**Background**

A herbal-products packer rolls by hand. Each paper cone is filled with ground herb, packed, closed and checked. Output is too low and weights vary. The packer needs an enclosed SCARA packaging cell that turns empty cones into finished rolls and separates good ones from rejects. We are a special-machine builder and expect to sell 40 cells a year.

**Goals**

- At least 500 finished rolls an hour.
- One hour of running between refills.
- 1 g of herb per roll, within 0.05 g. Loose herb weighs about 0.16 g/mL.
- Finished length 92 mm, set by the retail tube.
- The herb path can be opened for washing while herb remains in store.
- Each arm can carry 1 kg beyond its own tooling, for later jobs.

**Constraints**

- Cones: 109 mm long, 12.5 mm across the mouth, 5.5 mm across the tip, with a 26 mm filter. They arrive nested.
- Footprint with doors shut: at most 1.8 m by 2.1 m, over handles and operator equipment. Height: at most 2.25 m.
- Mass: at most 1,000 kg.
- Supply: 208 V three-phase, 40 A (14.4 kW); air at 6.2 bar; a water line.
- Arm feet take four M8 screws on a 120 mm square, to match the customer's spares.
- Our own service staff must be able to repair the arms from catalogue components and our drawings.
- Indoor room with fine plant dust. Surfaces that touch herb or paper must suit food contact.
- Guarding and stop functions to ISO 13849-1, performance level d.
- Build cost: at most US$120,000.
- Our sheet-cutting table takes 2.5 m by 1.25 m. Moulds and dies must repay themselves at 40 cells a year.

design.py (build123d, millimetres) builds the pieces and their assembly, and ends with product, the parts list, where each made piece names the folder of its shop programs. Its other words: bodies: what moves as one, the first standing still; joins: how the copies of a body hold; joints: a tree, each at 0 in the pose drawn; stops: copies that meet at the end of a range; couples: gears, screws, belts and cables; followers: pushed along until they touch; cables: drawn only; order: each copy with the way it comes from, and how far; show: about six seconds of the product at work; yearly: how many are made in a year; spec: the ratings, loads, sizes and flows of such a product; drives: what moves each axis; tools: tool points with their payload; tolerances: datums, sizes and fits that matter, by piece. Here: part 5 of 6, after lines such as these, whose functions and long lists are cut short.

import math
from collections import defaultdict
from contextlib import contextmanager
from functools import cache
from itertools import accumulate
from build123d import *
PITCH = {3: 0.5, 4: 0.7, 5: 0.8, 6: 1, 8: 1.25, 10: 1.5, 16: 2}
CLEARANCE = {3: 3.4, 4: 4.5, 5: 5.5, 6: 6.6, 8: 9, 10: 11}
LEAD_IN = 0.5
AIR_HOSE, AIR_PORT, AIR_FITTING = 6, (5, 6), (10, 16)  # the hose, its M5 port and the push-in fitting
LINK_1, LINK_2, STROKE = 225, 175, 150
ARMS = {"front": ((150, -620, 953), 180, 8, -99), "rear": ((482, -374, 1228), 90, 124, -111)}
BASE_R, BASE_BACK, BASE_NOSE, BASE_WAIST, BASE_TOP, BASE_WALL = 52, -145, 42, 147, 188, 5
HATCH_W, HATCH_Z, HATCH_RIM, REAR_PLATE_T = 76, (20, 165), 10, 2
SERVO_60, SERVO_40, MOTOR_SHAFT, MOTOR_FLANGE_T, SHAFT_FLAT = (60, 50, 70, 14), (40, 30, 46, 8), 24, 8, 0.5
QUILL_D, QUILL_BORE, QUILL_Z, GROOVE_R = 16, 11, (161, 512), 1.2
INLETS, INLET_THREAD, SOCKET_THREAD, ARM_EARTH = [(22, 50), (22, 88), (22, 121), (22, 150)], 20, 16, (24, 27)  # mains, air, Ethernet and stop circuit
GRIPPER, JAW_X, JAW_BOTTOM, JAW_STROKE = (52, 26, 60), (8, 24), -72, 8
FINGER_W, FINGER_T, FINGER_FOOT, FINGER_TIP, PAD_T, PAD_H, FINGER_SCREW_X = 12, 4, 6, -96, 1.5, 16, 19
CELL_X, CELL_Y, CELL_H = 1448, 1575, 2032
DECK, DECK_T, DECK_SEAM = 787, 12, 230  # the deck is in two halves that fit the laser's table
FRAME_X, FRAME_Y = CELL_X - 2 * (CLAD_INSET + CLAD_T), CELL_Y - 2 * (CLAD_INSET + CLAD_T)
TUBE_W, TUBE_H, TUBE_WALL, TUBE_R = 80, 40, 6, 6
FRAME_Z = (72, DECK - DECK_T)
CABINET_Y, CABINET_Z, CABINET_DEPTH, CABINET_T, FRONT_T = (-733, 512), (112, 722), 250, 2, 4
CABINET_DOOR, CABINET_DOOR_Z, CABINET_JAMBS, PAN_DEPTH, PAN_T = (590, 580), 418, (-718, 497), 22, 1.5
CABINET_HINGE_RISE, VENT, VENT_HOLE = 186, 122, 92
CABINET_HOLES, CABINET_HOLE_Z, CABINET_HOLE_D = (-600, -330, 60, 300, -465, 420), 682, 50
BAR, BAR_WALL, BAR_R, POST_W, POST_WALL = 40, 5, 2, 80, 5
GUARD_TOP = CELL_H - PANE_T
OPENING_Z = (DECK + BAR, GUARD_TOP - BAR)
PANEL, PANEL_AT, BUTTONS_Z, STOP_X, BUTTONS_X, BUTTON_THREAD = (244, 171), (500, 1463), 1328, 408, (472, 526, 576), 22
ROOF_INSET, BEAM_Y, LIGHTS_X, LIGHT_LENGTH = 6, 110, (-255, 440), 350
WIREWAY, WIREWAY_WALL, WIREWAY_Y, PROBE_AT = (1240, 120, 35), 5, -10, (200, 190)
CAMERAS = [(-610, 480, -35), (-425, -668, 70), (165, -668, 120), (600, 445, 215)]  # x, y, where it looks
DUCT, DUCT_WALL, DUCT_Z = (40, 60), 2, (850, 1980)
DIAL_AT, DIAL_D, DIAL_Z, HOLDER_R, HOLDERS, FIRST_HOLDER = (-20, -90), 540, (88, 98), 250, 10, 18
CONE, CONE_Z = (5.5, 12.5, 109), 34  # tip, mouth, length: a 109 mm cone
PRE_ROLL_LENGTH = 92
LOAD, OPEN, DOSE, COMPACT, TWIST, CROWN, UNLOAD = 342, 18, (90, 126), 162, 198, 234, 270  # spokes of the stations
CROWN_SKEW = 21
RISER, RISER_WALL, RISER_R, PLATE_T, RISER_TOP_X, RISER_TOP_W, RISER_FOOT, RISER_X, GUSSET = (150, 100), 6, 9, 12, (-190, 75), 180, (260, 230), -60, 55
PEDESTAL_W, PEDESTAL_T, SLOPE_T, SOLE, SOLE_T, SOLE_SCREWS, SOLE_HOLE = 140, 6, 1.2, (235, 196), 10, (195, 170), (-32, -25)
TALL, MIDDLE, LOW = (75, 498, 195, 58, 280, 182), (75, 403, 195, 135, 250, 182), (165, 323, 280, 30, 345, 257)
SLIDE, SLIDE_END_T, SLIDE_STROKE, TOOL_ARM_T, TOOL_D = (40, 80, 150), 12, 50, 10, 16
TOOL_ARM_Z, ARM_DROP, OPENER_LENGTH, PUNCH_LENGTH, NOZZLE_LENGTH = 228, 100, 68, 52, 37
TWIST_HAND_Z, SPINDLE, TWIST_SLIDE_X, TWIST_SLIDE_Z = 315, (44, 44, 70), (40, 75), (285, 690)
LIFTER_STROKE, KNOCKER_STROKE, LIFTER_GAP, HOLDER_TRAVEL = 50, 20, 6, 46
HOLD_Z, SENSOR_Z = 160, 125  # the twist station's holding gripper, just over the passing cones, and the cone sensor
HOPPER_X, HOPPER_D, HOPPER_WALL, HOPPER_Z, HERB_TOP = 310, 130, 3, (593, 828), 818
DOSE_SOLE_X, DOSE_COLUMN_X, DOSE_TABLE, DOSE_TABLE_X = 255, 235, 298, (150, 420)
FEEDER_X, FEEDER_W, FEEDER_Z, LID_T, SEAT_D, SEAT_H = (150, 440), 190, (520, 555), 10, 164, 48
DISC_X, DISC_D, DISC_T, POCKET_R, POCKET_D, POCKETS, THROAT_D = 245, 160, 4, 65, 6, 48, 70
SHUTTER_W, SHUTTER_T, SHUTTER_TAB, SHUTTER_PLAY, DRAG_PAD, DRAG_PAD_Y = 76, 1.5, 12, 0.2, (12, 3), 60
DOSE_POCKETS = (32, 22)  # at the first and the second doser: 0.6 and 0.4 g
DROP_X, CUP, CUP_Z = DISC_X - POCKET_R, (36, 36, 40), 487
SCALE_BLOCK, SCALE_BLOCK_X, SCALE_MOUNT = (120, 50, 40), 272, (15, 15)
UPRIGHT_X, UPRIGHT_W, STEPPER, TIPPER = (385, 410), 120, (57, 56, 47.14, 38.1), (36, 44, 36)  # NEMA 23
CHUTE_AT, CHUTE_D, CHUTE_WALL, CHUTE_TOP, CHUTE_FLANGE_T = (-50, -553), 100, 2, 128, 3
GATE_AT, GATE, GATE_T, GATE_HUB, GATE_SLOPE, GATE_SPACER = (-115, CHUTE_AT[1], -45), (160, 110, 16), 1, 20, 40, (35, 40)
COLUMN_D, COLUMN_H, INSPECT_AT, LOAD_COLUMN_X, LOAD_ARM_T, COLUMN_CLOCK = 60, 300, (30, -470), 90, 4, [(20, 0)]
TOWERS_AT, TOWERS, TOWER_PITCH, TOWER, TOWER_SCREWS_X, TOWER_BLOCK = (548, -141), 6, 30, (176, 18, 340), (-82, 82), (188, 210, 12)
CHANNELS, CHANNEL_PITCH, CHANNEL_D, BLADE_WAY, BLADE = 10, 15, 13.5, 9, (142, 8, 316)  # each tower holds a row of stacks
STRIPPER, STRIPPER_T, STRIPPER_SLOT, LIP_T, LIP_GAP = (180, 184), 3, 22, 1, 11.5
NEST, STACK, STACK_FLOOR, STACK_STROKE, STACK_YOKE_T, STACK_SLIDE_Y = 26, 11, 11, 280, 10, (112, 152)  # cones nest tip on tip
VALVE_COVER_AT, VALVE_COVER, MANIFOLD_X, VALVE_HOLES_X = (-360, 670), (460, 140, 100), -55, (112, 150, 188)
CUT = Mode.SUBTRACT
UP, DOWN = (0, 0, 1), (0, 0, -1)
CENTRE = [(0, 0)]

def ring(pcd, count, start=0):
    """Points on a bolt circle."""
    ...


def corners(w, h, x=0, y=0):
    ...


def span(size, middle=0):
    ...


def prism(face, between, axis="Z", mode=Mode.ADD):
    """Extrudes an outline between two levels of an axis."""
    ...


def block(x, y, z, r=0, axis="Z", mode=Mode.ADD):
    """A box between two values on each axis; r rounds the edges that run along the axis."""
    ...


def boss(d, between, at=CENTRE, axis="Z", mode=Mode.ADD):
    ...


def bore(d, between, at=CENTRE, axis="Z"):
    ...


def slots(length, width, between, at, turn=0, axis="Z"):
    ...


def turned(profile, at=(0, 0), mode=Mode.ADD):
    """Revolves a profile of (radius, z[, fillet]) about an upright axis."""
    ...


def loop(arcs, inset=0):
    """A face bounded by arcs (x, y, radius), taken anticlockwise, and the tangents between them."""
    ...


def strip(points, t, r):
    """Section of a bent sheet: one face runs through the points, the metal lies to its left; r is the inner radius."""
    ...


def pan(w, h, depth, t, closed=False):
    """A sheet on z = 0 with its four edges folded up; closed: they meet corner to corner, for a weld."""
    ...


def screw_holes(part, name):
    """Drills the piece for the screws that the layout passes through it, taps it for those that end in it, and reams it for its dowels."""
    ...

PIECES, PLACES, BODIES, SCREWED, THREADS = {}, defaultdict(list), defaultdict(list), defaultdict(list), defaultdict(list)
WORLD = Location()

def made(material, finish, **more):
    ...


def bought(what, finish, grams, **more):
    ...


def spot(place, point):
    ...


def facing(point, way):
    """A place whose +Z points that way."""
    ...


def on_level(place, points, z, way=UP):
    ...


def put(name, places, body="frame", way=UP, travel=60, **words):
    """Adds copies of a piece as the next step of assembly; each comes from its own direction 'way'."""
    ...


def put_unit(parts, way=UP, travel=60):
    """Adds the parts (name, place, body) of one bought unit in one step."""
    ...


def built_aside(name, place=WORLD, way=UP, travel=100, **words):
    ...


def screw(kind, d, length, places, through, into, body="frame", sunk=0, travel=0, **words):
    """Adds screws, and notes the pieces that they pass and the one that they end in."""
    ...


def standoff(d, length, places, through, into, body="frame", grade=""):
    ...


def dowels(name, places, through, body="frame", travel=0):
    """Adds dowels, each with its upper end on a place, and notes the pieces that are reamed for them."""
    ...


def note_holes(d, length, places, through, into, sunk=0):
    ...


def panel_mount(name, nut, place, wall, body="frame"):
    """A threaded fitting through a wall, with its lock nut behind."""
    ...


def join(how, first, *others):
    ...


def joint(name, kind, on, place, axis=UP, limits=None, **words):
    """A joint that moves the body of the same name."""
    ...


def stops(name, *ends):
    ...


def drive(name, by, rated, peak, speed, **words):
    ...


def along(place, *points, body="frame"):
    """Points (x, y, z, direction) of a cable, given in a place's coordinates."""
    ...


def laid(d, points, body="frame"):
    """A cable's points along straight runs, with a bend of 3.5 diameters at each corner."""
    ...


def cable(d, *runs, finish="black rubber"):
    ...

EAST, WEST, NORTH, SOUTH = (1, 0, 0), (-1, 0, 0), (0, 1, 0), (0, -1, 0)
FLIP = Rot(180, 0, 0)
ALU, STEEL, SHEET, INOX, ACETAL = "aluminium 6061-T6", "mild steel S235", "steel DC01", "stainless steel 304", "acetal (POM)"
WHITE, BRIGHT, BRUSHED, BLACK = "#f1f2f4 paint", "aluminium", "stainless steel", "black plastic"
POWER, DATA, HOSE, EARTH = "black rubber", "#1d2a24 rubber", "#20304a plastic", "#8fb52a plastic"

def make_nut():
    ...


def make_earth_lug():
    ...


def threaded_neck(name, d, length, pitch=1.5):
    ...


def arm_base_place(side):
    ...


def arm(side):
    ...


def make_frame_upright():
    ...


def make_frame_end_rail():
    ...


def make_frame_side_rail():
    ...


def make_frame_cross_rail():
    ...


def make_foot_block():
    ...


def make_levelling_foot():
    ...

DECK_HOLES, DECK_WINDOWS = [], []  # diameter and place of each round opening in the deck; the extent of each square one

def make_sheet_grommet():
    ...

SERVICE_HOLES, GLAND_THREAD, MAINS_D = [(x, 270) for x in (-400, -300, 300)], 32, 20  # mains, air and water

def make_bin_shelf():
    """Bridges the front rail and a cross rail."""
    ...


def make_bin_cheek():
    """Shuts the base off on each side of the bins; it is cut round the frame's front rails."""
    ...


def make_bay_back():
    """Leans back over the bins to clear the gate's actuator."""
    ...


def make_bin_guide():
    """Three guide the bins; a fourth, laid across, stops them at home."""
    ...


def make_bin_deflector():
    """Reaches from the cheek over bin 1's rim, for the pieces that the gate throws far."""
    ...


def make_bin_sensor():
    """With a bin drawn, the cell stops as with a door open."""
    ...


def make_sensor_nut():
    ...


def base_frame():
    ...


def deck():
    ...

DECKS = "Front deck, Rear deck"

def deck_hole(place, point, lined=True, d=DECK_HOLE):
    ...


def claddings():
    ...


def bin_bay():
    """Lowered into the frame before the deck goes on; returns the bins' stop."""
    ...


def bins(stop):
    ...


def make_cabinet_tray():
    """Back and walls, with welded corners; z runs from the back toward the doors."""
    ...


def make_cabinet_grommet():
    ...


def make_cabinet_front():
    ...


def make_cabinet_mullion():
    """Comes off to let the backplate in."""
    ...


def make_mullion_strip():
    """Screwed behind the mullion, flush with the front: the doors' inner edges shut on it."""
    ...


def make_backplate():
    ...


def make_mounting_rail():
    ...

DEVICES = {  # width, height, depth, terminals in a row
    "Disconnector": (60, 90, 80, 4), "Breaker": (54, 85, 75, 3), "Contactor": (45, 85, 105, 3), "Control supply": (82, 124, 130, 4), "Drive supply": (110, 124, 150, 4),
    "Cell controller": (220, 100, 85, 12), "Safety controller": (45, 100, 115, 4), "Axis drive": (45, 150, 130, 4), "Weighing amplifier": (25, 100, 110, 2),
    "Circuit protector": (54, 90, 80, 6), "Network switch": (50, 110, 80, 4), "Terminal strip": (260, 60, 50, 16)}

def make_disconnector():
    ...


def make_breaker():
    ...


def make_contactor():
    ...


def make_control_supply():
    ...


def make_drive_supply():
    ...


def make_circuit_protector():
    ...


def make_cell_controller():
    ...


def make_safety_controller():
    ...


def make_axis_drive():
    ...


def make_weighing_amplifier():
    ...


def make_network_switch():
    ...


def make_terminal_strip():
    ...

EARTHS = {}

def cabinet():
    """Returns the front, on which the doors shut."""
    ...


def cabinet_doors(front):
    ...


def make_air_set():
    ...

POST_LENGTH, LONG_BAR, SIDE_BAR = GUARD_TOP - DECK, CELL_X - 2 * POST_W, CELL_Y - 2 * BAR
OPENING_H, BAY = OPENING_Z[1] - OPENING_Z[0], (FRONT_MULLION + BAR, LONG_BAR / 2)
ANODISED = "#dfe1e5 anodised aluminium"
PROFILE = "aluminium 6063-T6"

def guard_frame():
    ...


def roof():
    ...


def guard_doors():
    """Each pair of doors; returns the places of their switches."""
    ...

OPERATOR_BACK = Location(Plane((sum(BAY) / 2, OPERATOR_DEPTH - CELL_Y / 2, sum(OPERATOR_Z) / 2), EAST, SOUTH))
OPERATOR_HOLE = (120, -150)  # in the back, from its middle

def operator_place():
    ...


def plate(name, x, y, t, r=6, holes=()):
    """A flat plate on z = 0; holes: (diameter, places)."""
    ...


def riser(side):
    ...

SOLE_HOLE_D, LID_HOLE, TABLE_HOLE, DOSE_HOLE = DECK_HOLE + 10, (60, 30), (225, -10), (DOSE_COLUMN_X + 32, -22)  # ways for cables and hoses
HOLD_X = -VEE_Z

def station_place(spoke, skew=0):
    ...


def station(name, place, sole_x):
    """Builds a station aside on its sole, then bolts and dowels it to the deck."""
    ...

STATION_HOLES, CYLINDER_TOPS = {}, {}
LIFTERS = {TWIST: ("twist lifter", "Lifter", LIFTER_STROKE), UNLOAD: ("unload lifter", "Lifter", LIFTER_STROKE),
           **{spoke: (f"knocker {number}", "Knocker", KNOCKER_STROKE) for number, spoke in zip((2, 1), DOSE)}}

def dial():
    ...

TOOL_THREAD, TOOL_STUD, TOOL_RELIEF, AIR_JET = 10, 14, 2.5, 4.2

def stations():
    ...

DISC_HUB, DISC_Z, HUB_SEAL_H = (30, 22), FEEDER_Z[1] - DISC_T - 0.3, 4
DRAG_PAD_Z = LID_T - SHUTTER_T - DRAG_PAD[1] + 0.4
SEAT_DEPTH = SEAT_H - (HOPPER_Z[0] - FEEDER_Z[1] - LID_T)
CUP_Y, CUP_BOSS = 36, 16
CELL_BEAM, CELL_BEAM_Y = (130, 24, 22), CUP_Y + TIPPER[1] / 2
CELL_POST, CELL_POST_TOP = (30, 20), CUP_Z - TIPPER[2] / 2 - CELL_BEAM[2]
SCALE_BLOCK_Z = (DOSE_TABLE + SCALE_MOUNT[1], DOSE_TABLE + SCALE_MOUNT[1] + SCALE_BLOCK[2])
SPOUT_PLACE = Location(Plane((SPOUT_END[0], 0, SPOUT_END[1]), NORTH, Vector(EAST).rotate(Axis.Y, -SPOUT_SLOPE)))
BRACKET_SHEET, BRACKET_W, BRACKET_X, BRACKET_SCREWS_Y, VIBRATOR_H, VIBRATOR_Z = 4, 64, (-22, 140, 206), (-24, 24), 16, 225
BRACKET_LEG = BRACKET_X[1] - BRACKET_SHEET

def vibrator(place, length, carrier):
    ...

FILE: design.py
def dosing(number, spoke):
    place, name = station_place(spoke), f"doser {number}"
    with station(name, place, DOSE_SOLE_X) as sole:
        tube = put("Dosing column", place * Pos(DOSE_COLUMN_X, 0, SOLE_T))
        table = put("Dosing table", place * Pos(0, 0, DOSE_TABLE - PLATE_T))
        join("weld", tube, sole, table)
        join("weld", put("Gusset", place * Pos(DOSE_COLUMN_X + RISER[0] / 2, 0, DOSE_TABLE - PLATE_T), way=(1, 0, -1)), tube, table)
        with built_aside(f"{name} funnel"):
            bracket = put("Funnel bracket", place)
            stay = put("Spout stay", place, way=WEST)
            join("weld", bracket, put("Funnel", place), stay)  # TIG
            join("weld", put("Spout", place * SPOUT_PLACE, way=NORTH), stay)
            vibrator(place * Location(Plane((BRACKET_LEG, 0, VIBRATOR_Z), UP, WEST)), 20, "Funnel bracket")
        foot = DOSE_TABLE + BRACKET_SHEET
        screw("Button", 5, 12, on_level(place, [(BRACKET_X[2] - 11, y) for y in BRACKET_SCREWS_Y], foot), "Funnel bracket", "Dosing table")
        join("press", table, *dowels("Dowel", on_level(place, [(BRACKET_X[2] - 31, y) for y in BRACKET_SCREWS_Y], foot + 2), "Funnel bracket, Dosing table"))

        # Scale
        post_at, block_at = place * Pos(DROP_X + 96, CELL_BEAM_Y, 0), place * Pos(SCALE_BLOCK_X, PEDESTAL_W / 2 - SCALE_BLOCK[1] / 2, 0)
        mounts = corners(SCALE_BLOCK[0] - 20, SCALE_BLOCK[1] - 18)
        note_holes(4, 10, on_level(block_at, mounts, DOSE_TABLE), "", "Dosing table")
        put("Scale mount", on_level(block_at, mounts, DOSE_TABLE), travel=14)
        with built_aside(f"{name} scale block"):
            put("Scale block", block_at)
            put("Cell post", post_at)
            screw("Cap", 5, 50, on_level(post_at, [(-8, 0), (8, 0)], SCALE_BLOCK_Z[0], DOWN), "Scale block", "Cell post")
        screw("Cap", 4, 45, on_level(block_at, mounts, SCALE_BLOCK_Z[1]), "Scale block", "")
        pivot, cup = place * Pos(DROP_X, CUP_Y, CUP_Z), f"cup {number}"
        beam = place * Pos(DROP_X, CELL_BEAM_Y, CUP_Z - TIPPER[2] / 2)
        with built_aside(f"{name} scale"):
            put("Load cell", beam)
            halves = put_unit([("Tipping servo", pivot, "frame"), ("Servo shaft", pivot, cup)])
            screw("Cap", 4, 45, on_level(beam, [(-13, 0), (13, 0)], TIPPER[2]), "Tipping servo", "Load cell")
            put("Weigh cup", place * Pos(DROP_X, 0, CUP_Z), cup, SOUTH)
            screw("Set", 4, 8, on_level(pivot, [(0, -9)], 4 - SHAFT_FLAT + 8), "", "Weigh cup", cup, 10)
        screw("Cap", 5, 30, on_level(post_at, [(-8, 0), (8, 0)], CUP_Z - TIPPER[2] / 2 - 1), "Load cell", "Cell post")
        joint(cup, "hinge", "frame", pivot, SOUTH, [0, 180])
        drive(cup, halves, 0.3, 0.4, 600)

        # Feeder and hopper
        put("Dosing upright", place)
        ends = [(sum(UPRIGHT_X) / 2, y) for y in (-40, 40)]
        screw("Cap", 8, 30, on_level(place, ends, DOSE_TABLE - PLATE_T, DOWN), "Dosing table", "Dosing upright")
        motor, feed = place * Pos(DISC_X, 0, FEEDER_Z[0]), f"feed {number}"
        disc = place * Pos(DISC_X, 0, DISC_Z) * Rot(0, 0, 90)
        with built_aside(f"{name} feeder"):
            feeder = put("Feeder body", place)
            halves = put_unit([("Feed motor", motor, "frame"), ("Feed rotor", motor * Rot(0, 0, 90), feed)], DOWN)
            screw("Cap", 4, 14, on_level(motor, corners(STEPPER[2], STEPPER[2]), -5, DOWN), "Feed motor", "Feeder body")
            vibrator(place * Location(Plane((FEEDER_X[1], 0, sum(FEEDER_Z) / 2), NORTH, EAST)), 25, "Feeder body")  # keeps the herb from arching
            join("press", put("Hub seal", disc * Pos(0, 0, -LEAD_IN), travel=20), feeder)
            put("Feed disc", disc, feed)
        screw("Cap", 8, 35, on_level(place, ends, FEEDER_Z[1] - 15), "Feeder body", "Dosing upright", sunk=15)
        joint(feed, "hinge", "frame", motor)
        drive(feed, halves, 1.2, 1.8, 360)
        lid = place * Pos(0, 0, FEEDER_Z[1])
        seat, shutter = lid * Pos(HOPPER_X, 0, LID_T), f"shutter {number}"
        with built_aside(f"{name} lid"):
            cover = put("Feeder lid", lid)
            pad = put("Drag pad", lid * Pos(HOPPER_X, DRAG_PAD_Y, DRAG_PAD_Z))
            join("glue", pad, cover)
            blade = put("Hopper shutter", seat, shutter)
            seat_copy = put("Hopper seat", seat)
            screw("Cap", 5, 16, on_level(seat, ring(SEAT_D - 20, 4, 45), 6 - LID_T, DOWN), "Feeder lid", "Hopper seat", sunk=6)
            for x in (HOPPER_X - 100, HOPPER_X + 104):
                handle = lid * Pos(x, 0, LID_T)
                put("Feeder handle", handle)
                screw("Cap", 5, 12, on_level(handle, [(0, -45), (0, 45)], 6 - LID_T, DOWN), "Feeder lid", "Feeder handle", sunk=6)
        screw("Cap", 5, 20, on_level(lid, [(x, y) for x, y in ((DISC_X - 20, 85.5), (DISC_X - 20, -85.5), (FEEDER_X[1] - 50, 66), (FEEDER_X[1] - 50, -66))], LID_T), "Feeder lid", "Feeder body")
    joint(shutter, "slide", "frame", seat, SOUTH, [0, SHUTTER_W], holds_by=[pad, blade])
    stops(shutter, (0, blade, seat_copy), (SHUTTER_W, blade, seat_copy))
    put("Hopper tube", place * Pos(HOPPER_X, 0, HOPPER_Z[0]), travel=30)
    screw("Button", 5, 20, [seat * facing((x, y, SEAT_H - SEAT_DEPTH / 2), (x, y, 0)) for x, y in ring(SEAT_D, 4, 45)], "Hopper tube", "Hopper seat")
    join("rests", put("Herb", seat, travel=HOPPER_Z[1] - FEEDER_Z[1]), seat_copy)


# ---------------------------------------------------------------- loading, inspection and exit
# Six towers of ten stacks of eleven cones: 660, over an hour's work. The rear arm's reach and the room under the deck allow no more
TOWER_ROWS = [(0, TOWER_PITCH * (k - (TOWERS - 1) / 2)) for k in range(TOWERS)]
TOWER_CHANNELS = [(CHANNEL_PITCH * (k - (CHANNELS - 1) / 2), 0) for k in range(CHANNELS)]
TOWER_GRID = [(x, y) for _, y in TOWER_ROWS for x, _ in TOWER_CHANNELS]
TOWER_SCREWS = [(x, y) for _, y in TOWER_ROWS for x in TOWER_SCREWS_X]
TOWERS_PLACE, ROW_LENGTH = Pos(*TOWERS_AT, DECK) * Rot(0, 0, 90), CHANNELS * CHANNEL_PITCH

@made(ALU, BRIGHT)
def make_tower_block():
    w, d, t = TOWER_BLOCK
    with BuildPart() as p:
        block(span(w), span(d), (0, t), 8)
        slots(BLADE[0] + BLADE_WAY + 3, BLADE_WAY + 3, (0, t), TOWER_ROWS)
        screw_holes(p, "Tower block")
    return p.part


def tower_way():
    """A row of round channels, joined by the slot in which the blade rises."""
    with BuildSketch() as way:
        Rectangle(ROW_LENGTH - CHANNEL_PITCH, BLADE_WAY)
        with Locations(*TOWER_CHANNELS):
            Circle(CHANNEL_D / 2)
    return way.sketch


@made(PROFILE, ANODISED)
def make_cone_tower():
    w, d, h = TOWER
    with BuildPart() as p:
        block(span(w), span(d), (0, h), 3)
        prism(tower_way(), (0, h), mode=CUT)
        screw_holes(p, "Cone tower")
    return p.part


@made("aluminium 5052-H32", BRIGHT)
def make_stripper_plate():
    """Two of them tie the towers' tops together and clamp the stripper between them."""
    with BuildPart() as p:
        block(span(STRIPPER[0]), span(STRIPPER[1]), (0, STRIPPER_T), 5)
        for _, y in TOWER_ROWS:
            block(span(ROW_LENGTH + 2), span(STRIPPER_SLOT, y), (0, STRIPPER_T), 2, mode=CUT)
        screw_holes(p, "Stripper plate")
    return p.part


@made("silicone", "#2f6fd0 rubber")
def make_stripper():
    """Two thin tongues at each stack hold the second cone back while the top one is drawn, and bend aside for a rim that is pushed through."""
    with BuildPart() as p:
        block(span(STRIPPER[0]), span(STRIPPER[1]), (0, LIP_T), 5)
        for _, y in TOWER_ROWS:
            block(span(ROW_LENGTH), span(LIP_GAP, y), (0, LIP_T), mode=CUT)
            slots(STRIPPER_SLOT, 1.5, (0, LIP_T), [(CHANNEL_PITCH * k - ROW_LENGTH / 2, y) for k in range(CHANNELS + 1)], 90)
        bore(CLEARANCE[5], (0, LIP_T), TOWER_SCREWS)
    return p.part


BLADE_FOOT = STACK_FLOOR - BLADE[2]
STACK_CARRIAGE_Z, STACK_SCREWS = span(60, BLADE_FOOT - STACK_YOKE_T - 30), [(x, STACK_SLIDE_Y[0] - 14) for x in (-16, 16)]
STACK_SLIDE = "ball screw slide with closed-loop stepper motor, 48 V 3 A, stroke 280, and a home switch"


@made(ALU, BRIGHT)
def make_push_blade():
    """Raises a row of stacks by one cone at a time, so that their tops stay in the rear arm's reach."""
    w, t, h = BLADE
    with BuildPart() as p:
        block(span(w), span(t), (0, h), 1, "Y")
        block(span(w - 40), span(t), (30, h - 20), 10, "Y", CUT)
        screw_holes(p, "Push blade")
    return p.part


@made(ALU, BRIGHT)
def make_stack_yoke():
    return plate("Stack yoke", span(BLADE[0]), (TOWER_ROWS[0][1] - 6, STACK_SLIDE_Y[0] - 4), STACK_YOKE_T)


@bought(STACK_SLIDE, "#565d66 anodised aluminium", 2700)
def make_stack_slide():
    """Hangs under the deck by its end."""
    front, (low, high) = STACK_SLIDE_Y[0], STACK_CARRIAGE_Z
    with BuildPart() as p:
        block(span(60), STACK_SLIDE_Y, (low - 20, -DECK_T), 3)
        block(span(16.1), (front, front + 5), (low, high + STACK_STROKE), mode=CUT)
        block(span(30.1), (front + 4.95, front + 13.05), (low, high + STACK_STROKE), mode=CUT)
        block(span(STEPPER[0]), span(STEPPER[0], front + 26), (low - 20 - STEPPER[1], low - 20), 6)  # motor
        screw_holes(p, "Stack slide")
    return p.part


@bought(STACK_SLIDE, BRIGHT, 280)
def make_stack_carriage():
    front = STACK_SLIDE_Y[0]
    with BuildPart() as p:
        block(span(56), (front - 26, front - 0.5), STACK_CARRIAGE_Z, 2)
        block(span(16), (front - 0.5, front + 5), STACK_CARRIAGE_Z)
        block(span(30), (front + 5, front + 13), STACK_CARRIAGE_Z)
        screw_holes(p, "Stack carriage")
    return p.part


def cone_supply():
    towers, lift = TOWERS_PLACE, "stack lift"
    DECK_WINDOWS.append((span(TOWERS * TOWER_PITCH - 14, TOWERS_AT[0]), span(TOWER[0], TOWERS_AT[1])))
    with built_aside(lift, way=DOWN, travel=150):
        halves = put_unit([("Stack slide", towers, "frame"), ("Stack carriage", towers, lift)])
        put("Stack yoke", towers * Pos(0, 0, STACK_CARRIAGE_Z[1]), lift, SOUTH)
        screw("Cap", 5, 20, on_level(towers, STACK_SCREWS, BLADE_FOOT), "Stack yoke", "Stack carriage", lift)
        blades = put("Push blade", on_level(towers, TOWER_ROWS, BLADE_FOOT), lift)
        screw("Cap", 5, 20, on_level(towers, [(x, y) for _, y in TOWER_ROWS for x in (-50, 50)], STACK_CARRIAGE_Z[1], DOWN), "Stack yoke", "Push blade", lift)
    screw("Cap", 6, 22, on_level(towers, [(x, STACK_SLIDE_Y[1] - 14) for x in (-18, 18)], 0), DECKS, "Stack slide")
    joint(lift, "slide", "frame", towers * Pos(0, STACK_SLIDE_Y[0], STACK_CARRIAGE_Z[0]), UP, [0, STACK_STROKE])
    drive(lift, halves, 150, 300, 100)
    with built_aside("towers"):
        put("Tower block", towers)
        put("Cone tower", on_level(towers, TOWER_ROWS, TOWER_BLOCK[2]))
        screw("Cap", 5, 25, on_level(towers, TOWER_SCREWS, 0, DOWN), "Tower block", "Cone tower")
    screw("Cap", 6, 22, on_level(towers, corners(TOWER_BLOCK[0] - 28, TOWER_BLOCK[1] - 18), TOWER_BLOCK[2]), "Tower block", DECKS)
    stacks = put("Cone stack", on_level(towers, TOWER_GRID, STACK_FLOOR), lift, travel=TOWER[2] + 10)
    for k, stack in enumerate(stacks):
        join("rests", stack, blades[k // CHANNELS])
    top = towers * Pos(0, 0, TOWER_BLOCK[2] + TOWER[2])
    for name, z in (("Stripper plate", 0), ("Stripper", STRIPPER_T), ("Stripper plate", STRIPPER_T + LIP_T)):
        put(name, top * Pos(0, 0, z), travel=NEST + 20)
    screw("Button", 5, 16, on_level(top, TOWER_SCREWS, 2 * STRIPPER_T + LIP_T), "Stripper plate", "Cone tower")


@made(ALU, "polished aluminium")
def make_round_column():
    with BuildPart() as p:
        boss(COLUMN_D, (0, COLUMN_H))
        screw_holes(p, "Round column")
    return p.part


LOAD_TUBE, TUBE_SKIN, LOAD_TUBE_Z = 18, 1.5, (CONE_Z + CONE[2] + 8, COLUMN_H + 22)


@made(INOX, BRUSHED)
def make_load_arm():
    with BuildPart() as p:
        prism(loop([(0, 0, 18), (LOAD_COLUMN_X, 0, COLUMN_D / 2)]), (0, LOAD_ARM_T))
        bore(LOAD_TUBE + 0.2, (0, LOAD_ARM_T))
        screw_holes(p, "Load arm")
    return p.part


@made(INOX, BRUSHED)
def make_load_tube():
    """The rear arm drops each cone through it into a holder."""
    with BuildPart() as p:
        boss(LOAD_TUBE, LOAD_TUBE_Z)
        bore(LOAD_TUBE - 2 * TUBE_SKIN, LOAD_TUBE_Z)
    return p.part


@bought("inspection camera with ring light, 24 V 8 W, Ethernet", "chrome", 380)
def make_inspection_camera():
    """Looks down on the piece that hangs in the front arm's fingers over the chute."""
    lens = Plane((-18, 0, 34), z_dir=(-1, 0, -1))
    with BuildPart() as p:
        turned([(0, 0), (24, 0), (24, 10), (31, 10), (31, 44, 4), (0, 46)])
        add(Solid.make_cylinder(11, 26, lens))
        add(Solid.make_cylinder(8, 2, lens.offset(24)), mode=CUT)
        threaded_neck("Inspection camera", 8, 12, PITCH[8])
    return p.part


@made(INOX, BRUSHED)
def make_exit_chute():
    with BuildPart() as p:
        boss(CHUTE_D, (CHUTE_FLANGE_T, CHUTE_TOP))
        bore(CHUTE_D - 2 * CHUTE_WALL, (CHUTE_FLANGE_T, CHUTE_TOP))
    return p.part


@made(INOX, BRUSHED)
def make_chute_flange():
    with BuildPart() as p:
        prism(loop([(0, 0, CHUTE_D / 2 + 6), (0, CHUTE_D / 2 + 14, 10), (0, 0, CHUTE_D / 2 + 6), (0, -CHUTE_D / 2 - 14, 10)]), (0, CHUTE_FLANGE_T))
        bore(CHUTE_D - 2 * CHUTE_WALL, (0, CHUTE_FLANGE_T))
        screw_holes(p, "Chute flange")
    return p.part


@made("aluminium 5052-H32", BRIGHT)
def make_gate():
    """Shut, it slides a piece across to bin 1; open, it lets it drop into bin 2. It is light for its actuator's sake."""
    length, w, h = GATE
    under = GATE_HUB / 2
    with BuildPart() as p:
        prism(strip([(-w / 2, under + h), (-w / 2, under), (w / 2, under), (w / 2, under + h)], GATE_T, GATE_T), (-GATE_HUB / 2, length), "X")
        screw_holes(p, "Gate")
    return p.part


@made(ALU, BRIGHT)
def make_gate_hub():
    """Its pivot is the y axis."""
    with BuildPart() as p:
        block(span(GATE_HUB), span(GATE[1]), span(GATE_HUB))
        bore(8, (GATE[1] / 2 - 16, GATE[1] / 2), axis="Y")
        screw_holes(p, "Gate hub")
    return p.part


@made(ALU, BRIGHT)
def make_gate_spacer():
    with BuildPart() as p:
        block(span(GATE_SPACER[0]), span(GATE_SPACER[1]), (0, -GATE_AT[2] - DECK_T - TIPPER[2] / 2))
        screw_holes(p, "Gate spacer")
    return p.part


@bought("valve manifold, 18 solenoid valves 24 V 1 W with regulators, fieldbus", "#3b3f44 plastic", 1900)
def make_valve_manifold():
    with BuildPart() as p:
        block(span(280), span(70), (0, 8), 4)
        block(span(240), span(70), (8, 36))
        for k in range(18):
            block(span(11, 13 * (k - 8.5)), span(66), (36, 66))
        screw_holes(p, "Valve manifold")
    return p.part


VALVE_VENT = (-160, 24)


@bought("exhaust silencer, panel mount M22", BLACK, 15)
def make_exhaust_silencer():
    with BuildPart() as p:
        turned([(0, 0), (14, 0), (13, 5), (0, 5)])
        threaded_neck("Exhaust silencer", BUTTON_THREAD, 14)
        bore(3, (-14, 5), ring(12, 6))
    return p.part


@made(SHEET, "#c3d6e4 paint")
def make_valve_cover():
    """A pan that lies upside down over the manifold."""
    w, d, h = VALVE_COVER
    with BuildPart() as p:
        pan(w, d, h, PAN_T)
        bore(BUTTON_THREAD + 0.5, (0, d), [VALVE_VENT], "Y")
        screw_holes(p, "Valve cover")
    return p.part


def handling():
    load, inspect = station_place(LOAD), Pos(*INSPECT_AT, DECK)
    columns = [load * Pos(LOAD_COLUMN_X, 0, 0), inspect]
    with built_aside("inspection column"):
        put("Round column", inspect)
        eye = inspect * Pos(0, 0, COLUMN_H) * Rot(0, 0, math.degrees(math.atan2(INSPECT_AT[1] - CHUTE_AT[1], INSPECT_AT[0] - CHUTE_AT[0])))
        put("Inspection camera", eye)
    put("Round column", columns[0])
    by_window = {"path": [[0, 0, -70], [0, -70, 0], [0, 0, -250], [0, -450, 0]]}  # what lies over the bins goes in through their window
    for at, way_in in zip(columns, ({"travel": 150}, by_window)):
        screw("Cap", 10, 30, [at * facing((0, 0, -DECK_T), DOWN)], DECKS, "Round column", **way_in)
        screw("Cap", 6, 25, on_level(at, COLUMN_CLOCK, -DECK_T, DOWN), DECKS, "Round column", **way_in)
    with built_aside("load tube"):
        join("weld", put("Load arm", load * Pos(0, 0, COLUMN_H)), put("Load tube", load, travel=200))
    screw("Cap", 8, 20, on_level(columns[0], CENTRE, COLUMN_H + LOAD_ARM_T), "Load arm", "Round column")
    screw("Cap", 5, 16, on_level(columns[0], COLUMN_CLOCK, COLUMN_H + LOAD_ARM_T), "Load arm", "Round column")

    chute = Pos(*deck_hole(WORLD, CHUTE_AT, False, CHUTE_D - 2 * CHUTE_WALL), DECK)
    with built_aside("exit chute"):
        join("weld", put("Chute flange", chute), put("Exit chute", chute))
    screw("Button", 5, 12, on_level(chute, ring(CHUTE_D + 28, 2, 90), CHUTE_FLANGE_T), "Chute flange", DECKS)
    pivot = Pos(GATE_AT[0], GATE_AT[1] + GATE[1] / 2 + 2, DECK + GATE_AT[2])
    sloped = Rot(0, GATE_SLOPE, 0)
    put("Gate spacer", pivot * Pos(0, TIPPER[1] / 2, TIPPER[2] / 2), **by_window)
    with built_aside("gate", **by_window):
        shaft, flap = pivot * sloped * Rot(0, 180, 0), pivot * sloped * Pos(0, -GATE[1] / 2 - 2, 0)
        halves = put_unit([("Rotary actuator", pivot, "frame"), ("Actuator shaft", shaft, "gate")], DOWN)
        put("Gate hub", flap, "gate", SOUTH, 20)
        screw("Set", 4, 6, on_level(shaft, [(0, -9)], 4 - SHAFT_FLAT + 6), "", "Gate hub", "gate", 1)
        put("Gate", flap, "gate")
        screw("Button", 4, 8, on_level(flap, [(0, -28), (0, 28)], GATE_HUB / 2 + GATE_T), "Gate", "Gate hub", "gate")
    screw("Cap", 4, 60, on_level(pivot, [(-13, TIPPER[1] / 2), (13, TIPPER[1] / 2)], -TIPPER[2] / 2, DOWN), "Rotary actuator, Gate spacer", DECKS, **by_window)
    joint("gate", "hinge", "frame", pivot, NORTH, [0, 90 - GATE_SLOPE])
    drive("gate", halves, 0.3, 0.4, 300)  # throttled: 0.0006 kg m2 then meet the cushions with 0.008 J

    valves = Pos(*VALVE_COVER_AT, DECK)
    w, d, h = VALVE_COVER
    put("Valve manifold", valves * Pos(MANIFOLD_X, 0, 0))
    screw("Cap", 5, 16, on_level(valves, [(x, 0) for x in span(260, MANIFOLD_X)], 8), "Valve manifold", DECKS)
    STATION_HOLES.update({f"valves {k}": deck_hole(valves, (x, 0)) for k, x in enumerate(VALVE_HOLES_X)})
    posts, lid = [(x, 0) for x in span(w - 34)], valves * Pos(0, 0, h + PAN_T) * FLIP
    standoff(5, h, on_level(valves, posts, 0), "", DECKS)
    with built_aside("valve cover", travel=h + 10):
        put("Valve cover", lid)
        panel_mount("Exhaust silencer", "Panel nut", lid * facing((VALVE_VENT[0], d / 2, VALVE_VENT[1]), NORTH), PAN_T)
    screw("Button", 5, 10, on_level(valves, posts, h + PAN_T), "Valve cover", "")


# ---------------------------------------------------------------- wiring and hoses
LOOM_X, HOSE_Z, OVER_DECK, ROOF_RUN = -662, 650, DECK + 28, GUARD_TOP - 20
BEHIND_CABINET, OVER_CABINET = CABINET_DEPTH - FRAME_X / 2 + 60, CABINET_Z[1] + 22
FAN_LOOP, FAN_LOOP_R, FAN_LEAD = (CABINET_JAMBS[1] - 60, 200), 30, (110, 35, 24)  # the loop's lowest point; where the lead rises, from the fan's middle
NOZZLE_BOW = (-50, -12, 460)  # slack in the opener's hose for its stroke
LANES, BEHIND_BAY = defaultdict(int), [(-300, -395), (300, -395)]
# duct: its corner, and the hole in the deck that feeds it
DUCTS = {"operator": ((1, -1), (600, -690)), "rear left": ((-1, 1), (-612, 570)), "rear right": ((1, 1), (600, 690))}


def lane(hole, pcd=15, count=6):
    """The next free place in a grommet, from its middle."""
    LANES[hole] += 1
    return (ring(pcd, count) + CENTRE)[LANES[hole] - 1]


def terminal(name, copy=0, pole=0, side=1):
    """A terminal in the cabinet, and the point of the loom in front of it."""
    w, h, d, poles = DEVICES[name]
    x, y, z = spot(PLACES[name][copy], ((pole + 0.5) * w / poles - w / 2, side * (h / 2 - 8), d - 22))
    return [(x, y, z), (LOOM_X, y, z)]


def from_cabinet(number, *device):
    """From a terminal out through one of the cable entries."""
    u, v = lane(number, 32, 12)
    y, z = CABINET_HOLES[number] + u, CABINET_HOLE_Z + v
    run = terminal(*device)
    return run + [(LOOM_X, run[1][1], z)] * (abs(run[1][1] - y) > 60) + [(LOOM_X, y, z), (CABINET_DEPTH - FRAME_X / 2 + 80, y, z)]


def up_through(run, hole, top, *via):
    """Leads a run under the deck to a grommet and up through it."""
    u, v = lane(hole)
    x, y, level = hole[0] + u, hole[1] + v, run[-1][2]
    rise = [(x, y, level)]
    if x < BEHIND_CABINET - 40 and y < CABINET_Y[1]:
        rise = [(BEHIND_CABINET, y, level), (BEHIND_CABINET, y, OVER_CABINET), (x, y, OVER_CABINET)]
    return [*run, *[(*point, level) for point in via], *rise, (x, y, top)]


def from_manifold(number):
    hole = STATION_HOLES[f"valves {number}"]
    u, v = lane(hole)
    x, y = hole[0] + u, hole[1] + v
    return [(VALVE_COVER_AT[0] + MANIFOLD_X + 118, y + 2 * v, OVER_DECK), (x, y, OVER_DECK), (x, y, HOSE_Z + u)]


def run_on(d, run, place=WORLD, *points, finish=POWER):
    """Finishes a run through points in a place's coordinates."""
    cable(d, laid(d, [*run, *[spot(place, point) for point in points]]), finish=finish)


def up_station(run, name, place, hole, level, crest):
    """Up inside a station and out through the hole in its top."""
    u, v = lane((name, "top"))
    x, y = hole[0] + u, hole[1] + v
    return [*up_through(run, STATION_HOLES[name], DECK + 70), spot(place, (x, y, level - 70)), spot(place, (x, y, crest))]


def wire_cabinet():
    inlet = [(-SERVICE_HOLES[0][0], y, SERVICE_HOLES[0][1]) for y in (CELL_Y / 2 + 30, 640)]
    entry = [(x, CABINET_HOLES[-1], CABINET_HOLE_Z - 8) for x in (inlet[0][0], LOOM_X)]
    mains = terminal("Disconnector", 0, 1)
    run_on(MAINS_D, [*inlet, (*inlet[1][:2], entry[0][2]), *entry, *mains[::-1]])
    for d, start, end in (
            (9, ("Disconnector", 0, 1, -1), ("Breaker", 0, 1, -1)), (7, ("Breaker", 0, 0, -1), ("Breaker", 2, 0, -1)), (7, ("Breaker", 2, 2, -1), ("Breaker", 1, 0, -1)),
            (7, ("Breaker", 0, 1), ("Contactor", 0, 0)), (7, ("Contactor", 0, 0, -1), ("Contactor", 1, 2, -1)), (7, ("Contactor", 1, 2), ("Terminal strip", 0, 15)),
            (7, ("Terminal strip", 0, 14), ("Drive supply", 0, 0)), (7, ("Breaker", 2, 1), ("Control supply", 0, 0)), (7, ("Breaker", 1, 1), ("Terminal strip", 0, 13)),
            *[(6, ("Drive supply", 0, k % 4, -1), ("Axis drive", k, 0, -1)) for k in range(5)],
            (7, ("Control supply", 0, 3), ("Circuit protector", 0, 0)),
            *[(5, ("Circuit protector", 0, k, -1), (name, 0, 0, -1)) for k, name in enumerate(("Cell controller", "Safety controller", "Network switch"))],
            (7, ("Circuit protector", 0, 4, -1), ("Terminal strip", 0, 2)),
            *[(5, ("Safety controller", 0, 1 + k, -1), ("Contactor", k, 1, -1)) for k in range(2)],
            *[(5, ("Cell controller", 0, 2 + k, -1), ("Weighing amplifier", k, 0, -1)) for k in range(2)],
            *[(5, ("Cell controller", 0, 5 + k, -1), ("Axis drive", k, 3)) for k in range(5)],
            (5, ("Cell controller", 0, 11, -1), ("Network switch", 0, 3, -1))):
        run_on(d, terminal(*start) + terminal(*end)[::-1])
    run_on(5, terminal("Disconnector", 0, 3) + terminal("Terminal strip", 0, 0)[::-1], finish=EARTH)  # from the earth terminal at its side
    for k, (name, stud) in enumerate(EARTHS.items()):
        lead, body = terminal("Terminal strip", 0, k, -1), name if name.endswith("door") else "frame"
        y = stud.position.Y
        low = [(LOOM_X, lead[1][1], 190 - 8 * k), (LOOM_X, y + math.copysign(90, lead[1][1] - y), 190 - 8 * k)]
        cable(4, laid(4, lead + low), along(stud, (0, 0, 25, DOWN), (0, 0, 0, DOWN), body=body), finish=EARTH)
    # The fan's lead hangs in a loop beside the door's hinges, rises on the door and enters the fan's side
    lead, (y, z) = terminal("Terminal strip", 0, 2, -1), FAN_LOOP
    side, (x, rise, depth) = VENT_HOLE / 2, FAN_LEAD
    cable(5, laid(5, [*lead, (LOOM_X, y, lead[1][2]), (LOOM_X, y, z + FAN_LOOP_R)]), along(WORLD, (LOOM_X - FAN_LOOP_R, y, z, WEST)),
          along(PLACES["Filter fan"][0], (-x, -rise, -depth, NORTH), (-side - FAN_LOOP_R, rise, -depth, EAST), (1 - side, rise, -depth, EAST), body="left cabinet door"))


def wire_arms():
    air_out = [spot(AIR_SET, (x, 28, 158)) for x in (-90, -170)]
    for side, behind, number, via in (("front", 235, 0, BEHIND_BAY), ("rear", 236, 1, [(300, -330)])):
        base = arm_base_place(side)
        hole = deck_hole(base, (-behind, INLETS[0][0]))
        sources = ((7, from_cabinet(number, "Terminal strip", 0, 11 + number), via, POWER), (6, [*air_out, (*air_out[1][:2], HOSE_Z - 10)], [(300, -330)], HOSE),
                   (6, from_cabinet(number, "Network switch", 0, number), via, DATA), (5, from_cabinet(4, "Safety controller", 0, 2 + number), BEHIND_BAY, POWER))
        for (d, run, way, finish), (y, z) in zip(sources, INLETS):
            run_on(d, up_through(run, hole, base.position.Z + z, *way), base, (BASE_BACK - REAR_PLATE_T - 34, y, z), finish=finish)
    inlet = [(-SERVICE_HOLES[1][0], y, SERVICE_HOLES[1][1]) for y in (CELL_Y / 2 + 30, air_out[0][1] - 40)]
    run_on(12, inlet, AIR_SET, (180, 28, 158), (88, 28, 158), finish=HOSE)
    run_on(7, [*air_out, (*air_out[1][:2], HOSE_Z - 40), *from_manifold(1)[::-1]], finish=HOSE)
    run_on(6, from_cabinet(3, "Cell controller", 0, 0) + from_manifold(1)[::-1], finish=DATA)
    run_on(5, from_cabinet(3, "Safety controller", 0, 0), AIR_SET, (60, -80, 520), (60, 28, 420), (60, 28, 228))


def wire_deck():
    centre = Pos(*DIAL_AT, 0)
    run = from_cabinet(1, "Axis drive", 0, 1)
    run_on(7, run, centre, (-90, 0, run[-1][2]), (-90, 0, 752), (-28, 0, 752))
    for kind, outlet, entry, via in (("Lifter", 0, 0, BEHIND_BAY[:1]), ("Knocker", 2, 4, [])):
        for lifter in PLACES[f"{kind} cylinder"]:
            run_on(6, from_manifold(outlet), lifter, (70, 0, HOSE_Z - DECK + DECK_T), (70, 0, -45), (13, 0, -45), finish=HOSE)
            run = from_cabinet(entry, "Cell controller", 0, 10)
            run_on(4, run + [(*point, run[-1][2]) for point in via], lifter, (-60, -8, run[-1][2] - DECK + DECK_T), (-60, -8, -35), (-13, -8, -35))
    for sensor in PLACES["Bin sensor"]:
        run, (x, y, z) = from_cabinet(4, "Safety controller", 0, 1), spot(sensor, (0, 0, -28))
        run_on(4, [*run, (*BEHIND_BAY[0], run[-1][2]), (x, BEHIND_BAY[0][1], run[-1][2]), (x, BEHIND_BAY[0][1], z), (x, y, z)])
    run = from_cabinet(0, "Axis drive", 4, 1)
    motor = STACK_SLIDE_Y[0] + 26, STACK_CARRIAGE_Z[0] - 50
    run += [(*point, run[-1][2]) for point in BEHIND_BAY]
    run_on(7, run, TOWERS_PLACE, (-130, motor[0], run[-1][2] - DECK), (-130, *motor), (-27, *motor))
    gate = Pos(GATE_AT[0], GATE_AT[1] + GATE[1] / 2 + TIPPER[1], DECK + GATE_AT[2])
    run_on(6, from_manifold(0), gate, (0, 55, HOSE_Z - gate.position.Z), (0, 55, 0), (0, 0, 0), finish=HOSE)
    camera = PLACES["Inspection camera"][0]
    run_on(7, up_through(from_cabinet(1, "Network switch", 0, 2), deck_hole(Pos(*INSPECT_AT, 0), (160, 0)), DECK + 240, (190, BEHIND_BAY[0][1])), camera, (80, 0, 26), (29, 0, 26))

    for k, (name, place, hole, level, crest) in enumerate((
            ("opener", station_place(OPEN), (TALL[0] + LID_HOLE[0], LID_HOLE[1]), TALL[1], 545),
            ("crown", station_place(CROWN, CROWN_SKEW), (MIDDLE[0] + LID_HOLE[0], LID_HOLE[1]), MIDDLE[1], 445),
            ("compactor", station_place(COMPACT), TABLE_HOLE, LOW[1], 575))):
        for y, run, finish in ((8, from_manifold(0), HOSE), (-8, from_cabinet(2, "Cell controller", 0, 1 + k), POWER)):
            top = CYLINDER_TOPS[name] * Pos(0, y, 0)
            run = up_station(run, f"{name} station", place, hole, level, crest + y)
            if name == "compactor" and finish == HOSE:  # its air comes by the upper valve
                valve = PLACES["Solenoid valve"][1]
                run_on(6, run, valve, (55, valve.position.Z - DECK - crest - y, 8), (55, 0, 8), (15, 0, 8), finish=HOSE)
                run = [spot(valve, point) for point in ((-15, 0, 8), (-55, 0, 8), (-55, valve.position.Z - DECK - crest - y, 8))]
            run_on(6, run, top, (0, 0, DECK + crest + y - top.position.Z), (0, 0, -2), finish=finish)
        if name == "opener":
            water = [(-SERVICE_HOLES[2][0], y, SERVICE_HOLES[2][1]) for y in (CELL_Y / 2 + 10, 560)]
            for y, run, finish in ((8, [*water, (*water[1][:2], HOSE_Z - 20)], HOSE), (-8, from_cabinet(2, "Terminal strip", 0, 3), POWER)):
                run_on(5, up_station(run, "opener station", place, hole, level, 625), PLACES["Humidifier"][0], (y, -12, 126), (y, -12, 94), finish=finish)
            run_on(6, up_station(from_manifold(2), "opener station", place, hole, level, 640), PLACES["Humidifier"][0], (-14, 10, 141), (-14, 10, 94), finish=HOSE)
            run_on(4, up_through(from_cabinet(3, "Cell controller", 0, 11), STATION_HOLES["opener station"], DECK + 70), place, (120, 0, SENSOR_Z), (TALL[0] - 1, 0, SENSOR_Z))
            run_on(5, up_station(from_cabinet(2, "Terminal strip", 0, 4), "opener station", place, hole, level, 530), PLACES["Ioniser"][0], (68, 0, 45), (13, 0, 45))
        if name != "crown":  # the nozzle's air, at 1 bar: from the humidifier, or from the lower valve
            source = along(place, (TALL[0] - 3, -22, 560, WEST), (*NOZZLE_BOW, DOWN)) if name == "opener" else along(PLACES["Solenoid valve"][0], (-15, 0, 8, WEST), (-80, 0, 8, WEST))
            fitting = TOOL_ARM_Z + TOOL_STUD + AIR_FITTING[1]
            cable(AIR_HOSE, source, along(place, (0, 0, fitting + 40, DOWN), (0, 0, fitting - 2, DOWN), body=name), finish=HOSE)
        if name == "compactor":
            valve = PLACES["Solenoid valve"][0]
            run_on(6, up_station(from_manifold(2), "compactor station", place, hole, level, 535), valve, (75, valve.position.Z - DECK - 535, 8), (75, 0, 8), (15, 0, 8), finish=HOSE)
            for j, valve in enumerate(PLACES["Solenoid valve"]):
                over = DECK + 550 - valve.position.Z
                run_on(6, up_station(from_cabinet(2, "Cell controller", 0, 4 + j), "compactor station", place, hole, level, 550), valve, (-8, -over, 70 - 10 * j), (-8, 0, 70 - 10 * j), (-8, 0, 28))

    place, hole = station_place(TWIST), (TALL[0] + LID_HOLE[0], LID_HOLE[1])
    for y, device in ((12, ("Axis drive", 1, 1)), (-12, ("Axis drive", 1, 2))):
        run_on(7, up_station(from_cabinet(1, *device), "twist station", place, hole, TALL[1], 805), place, (64, y, 805), (64, y, TWIST_SLIDE_Z[1] + 78))
    run_on(AIR_HOSE, up_through(from_manifold(1), STATION_HOLES["twist station"], DECK + 70), place, (150, 0, HOLD_Z), (HOLD_X + AIR_FITTING[1] - 4, 0, HOLD_Z), finish=HOSE)
    run = up_station(from_manifold(1), "twist station", place, hole, TALL[1], 745) + [spot(place, (0, 55, z)) for z in (745, 560)]
    cable(7, laid(7, run), along(place, (0, 8, TWIST_HAND_Z + 26 + SPINDLE[2], DOWN), body="twist lift"), finish=HOSE)
    cable(AIR_HOSE, along(place, (0, 0, TWIST_HAND_Z + 80, DOWN), (0, 0, TWIST_HAND_Z + AIR_FITTING[1] - 4, DOWN), body="twist"), finish=HOSE)  # from the rotary union to the gripper

    for k, (number, spoke) in enumerate(zip((2, 1), DOSE)):
        place, name = station_place(spoke), f"doser {number}"
        cell_z = CUP_Z - (TIPPER[2] + CELL_BEAM[2]) / 2
        for d, run, crest, points, finish in (
                (7, from_cabinet(3, "Axis drive", 2 + k, 1), 400, [(DISC_X + 8, -10, 430), (DISC_X + 8, -10, FEEDER_Z[0] - STEPPER[1] + 2)], POWER),
                (5, from_cabinet(3, "Weighing amplifier", k, 1), 370, [(350, 0, 400), (350, CELL_BEAM_Y, cell_z), (DROP_X + CELL_BEAM[0] - 20, CELL_BEAM_Y, cell_z)], DATA),
                (4, from_cabinet(4, "Cell controller", 0, 8), 385, [(DROP_X + 96, 10, 420), (DROP_X + 96, CELL_BEAM_Y - CELL_POST[1] / 2, 420)], POWER),
                (4, from_manifold(1), 330, [(215, -50, 330), (BRACKET_LEG - 8, -50, 330), (BRACKET_LEG - 8, -50, VIBRATOR_Z), (BRACKET_LEG - 8, -14, VIBRATOR_Z)], HOSE)):
            run_on(d, up_station(run, name, place, DOSE_HOLE, DOSE_TABLE, crest), place, *points, finish=finish)
        back = CUP_Y + TIPPER[1]  # the servo's flex lead hangs in a slack loop from the post
        cable(0.3, along(place, (DROP_X + 96, CELL_BEAM_Y + CELL_POST[1] / 2, 420, NORTH), (DROP_X + 48, back + 20, 400, WEST), (DROP_X, back + 20, 450, UP), (DROP_X, back, CUP_Z, SOUTH)), finish="#c8862a plastic")
        shaker = FEEDER_X[1] + VIBRATOR_H / 2
        run_on(4, [], place, (*DOSE_HOLE, DOSE_TABLE), (*DOSE_HOLE, 330), (330, -75, 380), (shaker, -75, 480), (shaker, -60, sum(FEEDER_Z) / 2), (shaker, -17, sum(FEEDER_Z) / 2), finish=HOSE)

def wire_guard(switches):
    holes = {name: deck_hole(WORLD, hole) for name, (_, hole) in DUCTS.items()}

    def up_duct(name, *device):
        """From the cabinet to the top of a duct."""
        (i, j), _ = DUCTS[name]
        u, v = lane(name)
        x, y = i * (LONG_BAR + DUCT[0]) / 2 + u, j * (SIDE_BAR - DUCT[1]) / 2 + v
        run = from_cabinet(0, *device) if j < 0 else from_cabinet(3 if i < 0 else 2, *device)
        via = [*BEHIND_BAY, (540, -700)] if j < 0 else [(-380, 590)] if i < 0 else []
        return [*up_through(run, holes[name], OVER_DECK + v, *via), (x, y, OVER_DECK + v), (x, y, ROOF_RUN + v)]

    def overhead(run, *points):
        return [*run, *[(x, y, run[-1][2]) for x, y in points]]

    front, side = SIDE_BAR / 2 - 7, CELL_X / 2 - BAR - 9
    leads = [("operator", [(560, -front), (-200, -front)]), ("operator", [(560, -front), (-20, -front)]), ("operator", [(side, -230)]), ("rear right", [(side, 240)]),
             ("rear right", [(340, front)]), ("rear left", [(-40, front)]), ("rear left", [(-520, 600), (-520, 240)]), ("operator", [(560, -front), (-side, -front), (-side, -230)])]
    for k, (switch, (duct, way)) in enumerate(zip(switches, leads)):
        run = overhead(up_duct(duct, "Safety controller", 0, 1 + k % 3), *way)
        toward = math.copysign(70, (switch.inverse() * Pos(*run[-1])).position.X)
        run_on(6, run, switch, (toward, 150, 22), (toward, 190, 0), (0, 190, 0), (0, 133, 0))
    for k, (x, y, _) in enumerate(CAMERAS):
        duct = "operator" if y < 0 else "rear left" if x < 0 else "rear right"
        way = [(560, -front), (x + 120, -front), (x + 120, y), (x + 62, y)] if y < 0 else [(x, y + 140), (x, y + 62)]
        run_on(6, overhead(up_duct(duct, "Network switch", 0, 3), *way), finish=DATA)
    for k, (x, i) in enumerate(zip(LIGHTS_X, (-1, 1))):
        end = x + i * LIGHT_LENGTH / 2
        run = overhead(up_duct("rear left" if i < 0 else "rear right", "Terminal strip", 0, 5 + k), *[(-520, 620)] * (i < 0), (end + i * 55, 260))
        run_on(5, run, Pos(end, BEAM_Y, OPENING_Z[1] - 16), (i * 55, 80, 0), (i * 55, 0, 0), (-i * 2, 0, 0))
    run = overhead(up_duct("rear right", "Cell controller", 0, 6), (PROBE_AT[0], 640), (PROBE_AT[0], PROBE_AT[1] + 70))
    run_on(5, run, PLACES["Room probe"][0], (0, 7, -30))

    x, y, z = spot(OPERATOR_BACK, (*OPERATOR_HOLE, 0))
    hole = deck_hole(WORLD, (x - 40, y + 70))
    fittings = [("Touch panel", ("Network switch", 0, 2)), ("Stop button", ("Safety controller", 0, 0)), *[(f"{name} button", ("Cell controller", 0, 7 + k)) for k, name in enumerate(("Reset", "Start", "Halt"))]]
    for name, device in fittings:
        u, v = lane("operator box")
        run = up_through(from_cabinet(1, *device), hole, z - 120, (300, -330))
        inside = [(x + u, y + 70, z - 60), (x + u, y + 70, z + v), (x + u, y - 45, z + v), (BAY[0] + 45, y - 45, z + 30 + v)]
        cable(5, laid(5, run + inside), along(PLACES[name][0], (0, 0, -40, UP), body="operator door"))


# ---------------------------------------------------------------- the cell, in the order of assembly
base_frame()
cabinet_front = cabinet()
AIR_SET = Pos(0, FRAME_Y / 2 - 58, FRAME_Z[0] + TUBE_W)  # on the rear rail, behind its hatch
put("Air set", AIR_SET)
screw("Cap", 6, 12, on_level(AIR_SET, [(-104, 36), (104, 36)], 4), "Air set", "Frame end rail")
bin_stop = bin_bay()
deck()
dial()
cone_supply()
handling()
stations()
for number, spoke in zip((2, 1), DOSE):
    dosing(number, spoke)
for side in ARMS:
    riser(side)
    arm(side)
wire_arms()
wire_deck()
guard_frame()
operator_place()
roof()
wire_guard(guard_doors())
cabinet_doors(cabinet_front)
wire_cabinet()
claddings()
bins(bin_stop)


def reach(side, x, y, square=False):
    """The moves of shoulder and elbow that bring an arm's quill over a point; square: and of the roll, for jaws that open along x."""
    (u, v, _), base_angle, shoulder, elbow = ARMS[side]
    bend = math.acos((math.dist((u, v), (x, y)) ** 2 - LINK_1 ** 2 - LINK_2 ** 2) / (2 * LINK_1 * LINK_2))
    first = math.atan2(y - v, x - u) + math.atan2(LINK_2 * math.sin(bend), LINK_1 + LINK_2 * math.cos(bend))
    moves = {f"{side} shoulder": round((math.degrees(first) - base_angle - shoulder + 180) % 360 - 180, 1), f"{side} elbow": round(-math.degrees(bend) - elbow, 1)}
    return moves | ({f"{side} roll": round((90 - math.degrees(first - bend)) % 180 - 90, 1)} if square else {})


def jaws(travel):
    return {f"{name} {which}": travel for name in (*ARMS, "twist", "hold") for which in ("jaw", "second jaw")}


def heads(travel):
    return {name: travel for name in ("opener", "compactor", "crown", "twist lift")}


def lifters(share):
    return {name: share * stroke for name, _, stroke in LIFTERS.values()}


def to_grip(side, top):
    """The lift that brings the top of an arm's pads level with the top of a cone."""
    return DECK + top - (ARMS[side][0][2] + QUILL_Z[0] + FINGER_TIP + FINGER_W)


FEEDS = {f"feed {number}": 360 * pockets / POCKETS for number, pockets in zip((2, 1), DOSE_POCKETS)}
GRIPS = {"front lift": to_grip("front", CONE_Z + PRE_ROLL_LENGTH + LIFTER_STROKE - LIFTER_GAP), "rear lift": to_grip("rear", STACK_FLOOR + CONE[2] + (STACK - 1) * NEST)}
# One cycle: the lifters raise their holders, the stations work, the rear arm takes a cone from a tower to the load tube,
# the front arm a finished piece to the chute, and the dial steps on. The cones stay in their towers and holders
SHOW = [{"move": move, "seconds": seconds} for seconds, move in (
    (1.0, {**lifters(1), **reach("front", *spot(station_place(UNLOAD), (0, 0, 0))[:2]), **reach("rear", *spot(TOWERS_PLACE, (*TOWER_GRID[-CHANNELS // 2], 0))[:2], True), **FEEDS}),
    (0.6, {**GRIPS, **heads(SLIDE_STROKE), "cup 1": 180, "cup 2": 180}),
    (0.3, jaws(JAW_STROKE)),
    (0.8, {"front lift": 0, "rear lift": 0, "unload lifter": 0, "twist": 1080, "cup 1": 0, "cup 2": 0}),
    (1.0, {**reach("front", CHUTE_AT[0] - 8, CHUTE_AT[1] + 27), **reach("rear", *spot(station_place(LOAD), (0, 0, 0))[:2]), "front roll": 90, "rear roll": 180, **heads(0), "gate": 90 - GATE_SLOPE}),
    (0.5, {"front lift": -70, "rear lift": -STROKE, "stack lift": NEST}),
    (0.3, jaws(0)),
    (0.5, {"front lift": 0, "rear lift": 0, "gate": 0, **lifters(0)}),
    (1.0, {**{f"{side} {axis}": 0 for side in ARMS for axis in ("shoulder", "elbow", "roll")}, "dial": 360 / HOLDERS}))]

if __name__ == "__main__":
    assembly = Compound(children=[
        *[at * make_frame_upright() for at in PLACES["Frame upright"]],  # Frame upright
        *[at * make_frame_end_rail() for at in PLACES["Frame end rail"]],  # Frame end rail
        *[at * make_frame_side_rail() for at in PLACES["Frame side rail"]],  # Frame side rail
        *[at * make_frame_cross_rail() for at in PLACES["Frame cross rail"]],  # Frame cross rail
        *[at * make_foot_block() for at in PLACES["Foot block"]],  # Foot block
        *[at * make_levelling_foot() for at in PLACES["Levelling foot"]],  # Levelling foot
        PLACES["Cabinet tray"][0] * make_cabinet_tray(),  # Cabinet tray-1
        PLACES["Cabinet front"][0] * make_cabinet_front(),  # Cabinet front-1
        *[at * make_cabinet_grommet() for at in PLACES["Cabinet grommet"]],  # Cabinet grommet
        *[at * make_nut() for at in PLACES["Nut"]],  # Nut
        *[at * make_earth_lug() for at in PLACES["Earth lug"]],  # Earth lug
        PLACES["Backplate"][0] * make_backplate(),  # Backplate-1
        *[at * make_mounting_rail() for at in PLACES["Mounting rail"]],  # Mounting rail
        PLACES["Terminal strip"][0] * make_terminal_strip(),  # Terminal strip-1
        *[at * make_weighing_amplifier() for at in PLACES["Weighing amplifier"]],  # Weighing amplifier
        *[at * make_axis_drive() for at in PLACES["Axis drive"]],  # Axis drive
        PLACES["Drive supply"][0] * make_drive_supply(),  # Drive supply-1
        PLACES["Control supply"][0] * make_control_supply(),  # Control supply-1
        *[at * make_breaker() for at in PLACES["Breaker"]],  # Breaker
        *[at * make_contactor() for at in PLACES["Contactor"]],  # Contactor
        PLACES["Disconnector"][0] * make_disconnector(),  # Disconnector-1
        PLACES["Circuit protector"][0] * make_circuit_protector(),  # Circuit protector-1
        PLACES["Safety controller"][0] * make_safety_controller(),  # Safety controller-1
        PLACES["Cell controller"][0] * make_cell_controller(),  # Cell controller-1
        PLACES["Network switch"][0] * make_network_switch(),  # Network switch-1
        PLACES["Cabinet mullion"][0] * make_cabinet_mullion(),  # Cabinet mullion-1
        PLACES["Mullion strip"][0] * make_mullion_strip(),  # Mullion strip-1
        PLACES["Air set"][0] * make_air_set(),  # Air set-1
        PLACES["Bin shelf"][0] * make_bin_shelf(),  # Bin shelf-1
        *[at * make_bin_guide() for at in PLACES["Bin guide"]],  # Bin guide
        PLACES["Bay back"][0] * make_bay_back(),  # Bay back-1
        *[at * make_bin_cheek() for at in PLACES["Bin cheek"]],  # Bin cheek
        PLACES["Bin deflector"][0] * make_bin_deflector(),  # Bin deflector-1
        *[at * make_bin_sensor() for at in PLACES["Bin sensor"]],  # Bin sensor
        *[at * make_sensor_nut() for at in PLACES["Sensor nut"]],  # Sensor nut
        *[at * make_sheet_grommet() for at in PLACES["Sheet grommet"]],  # Sheet grommet
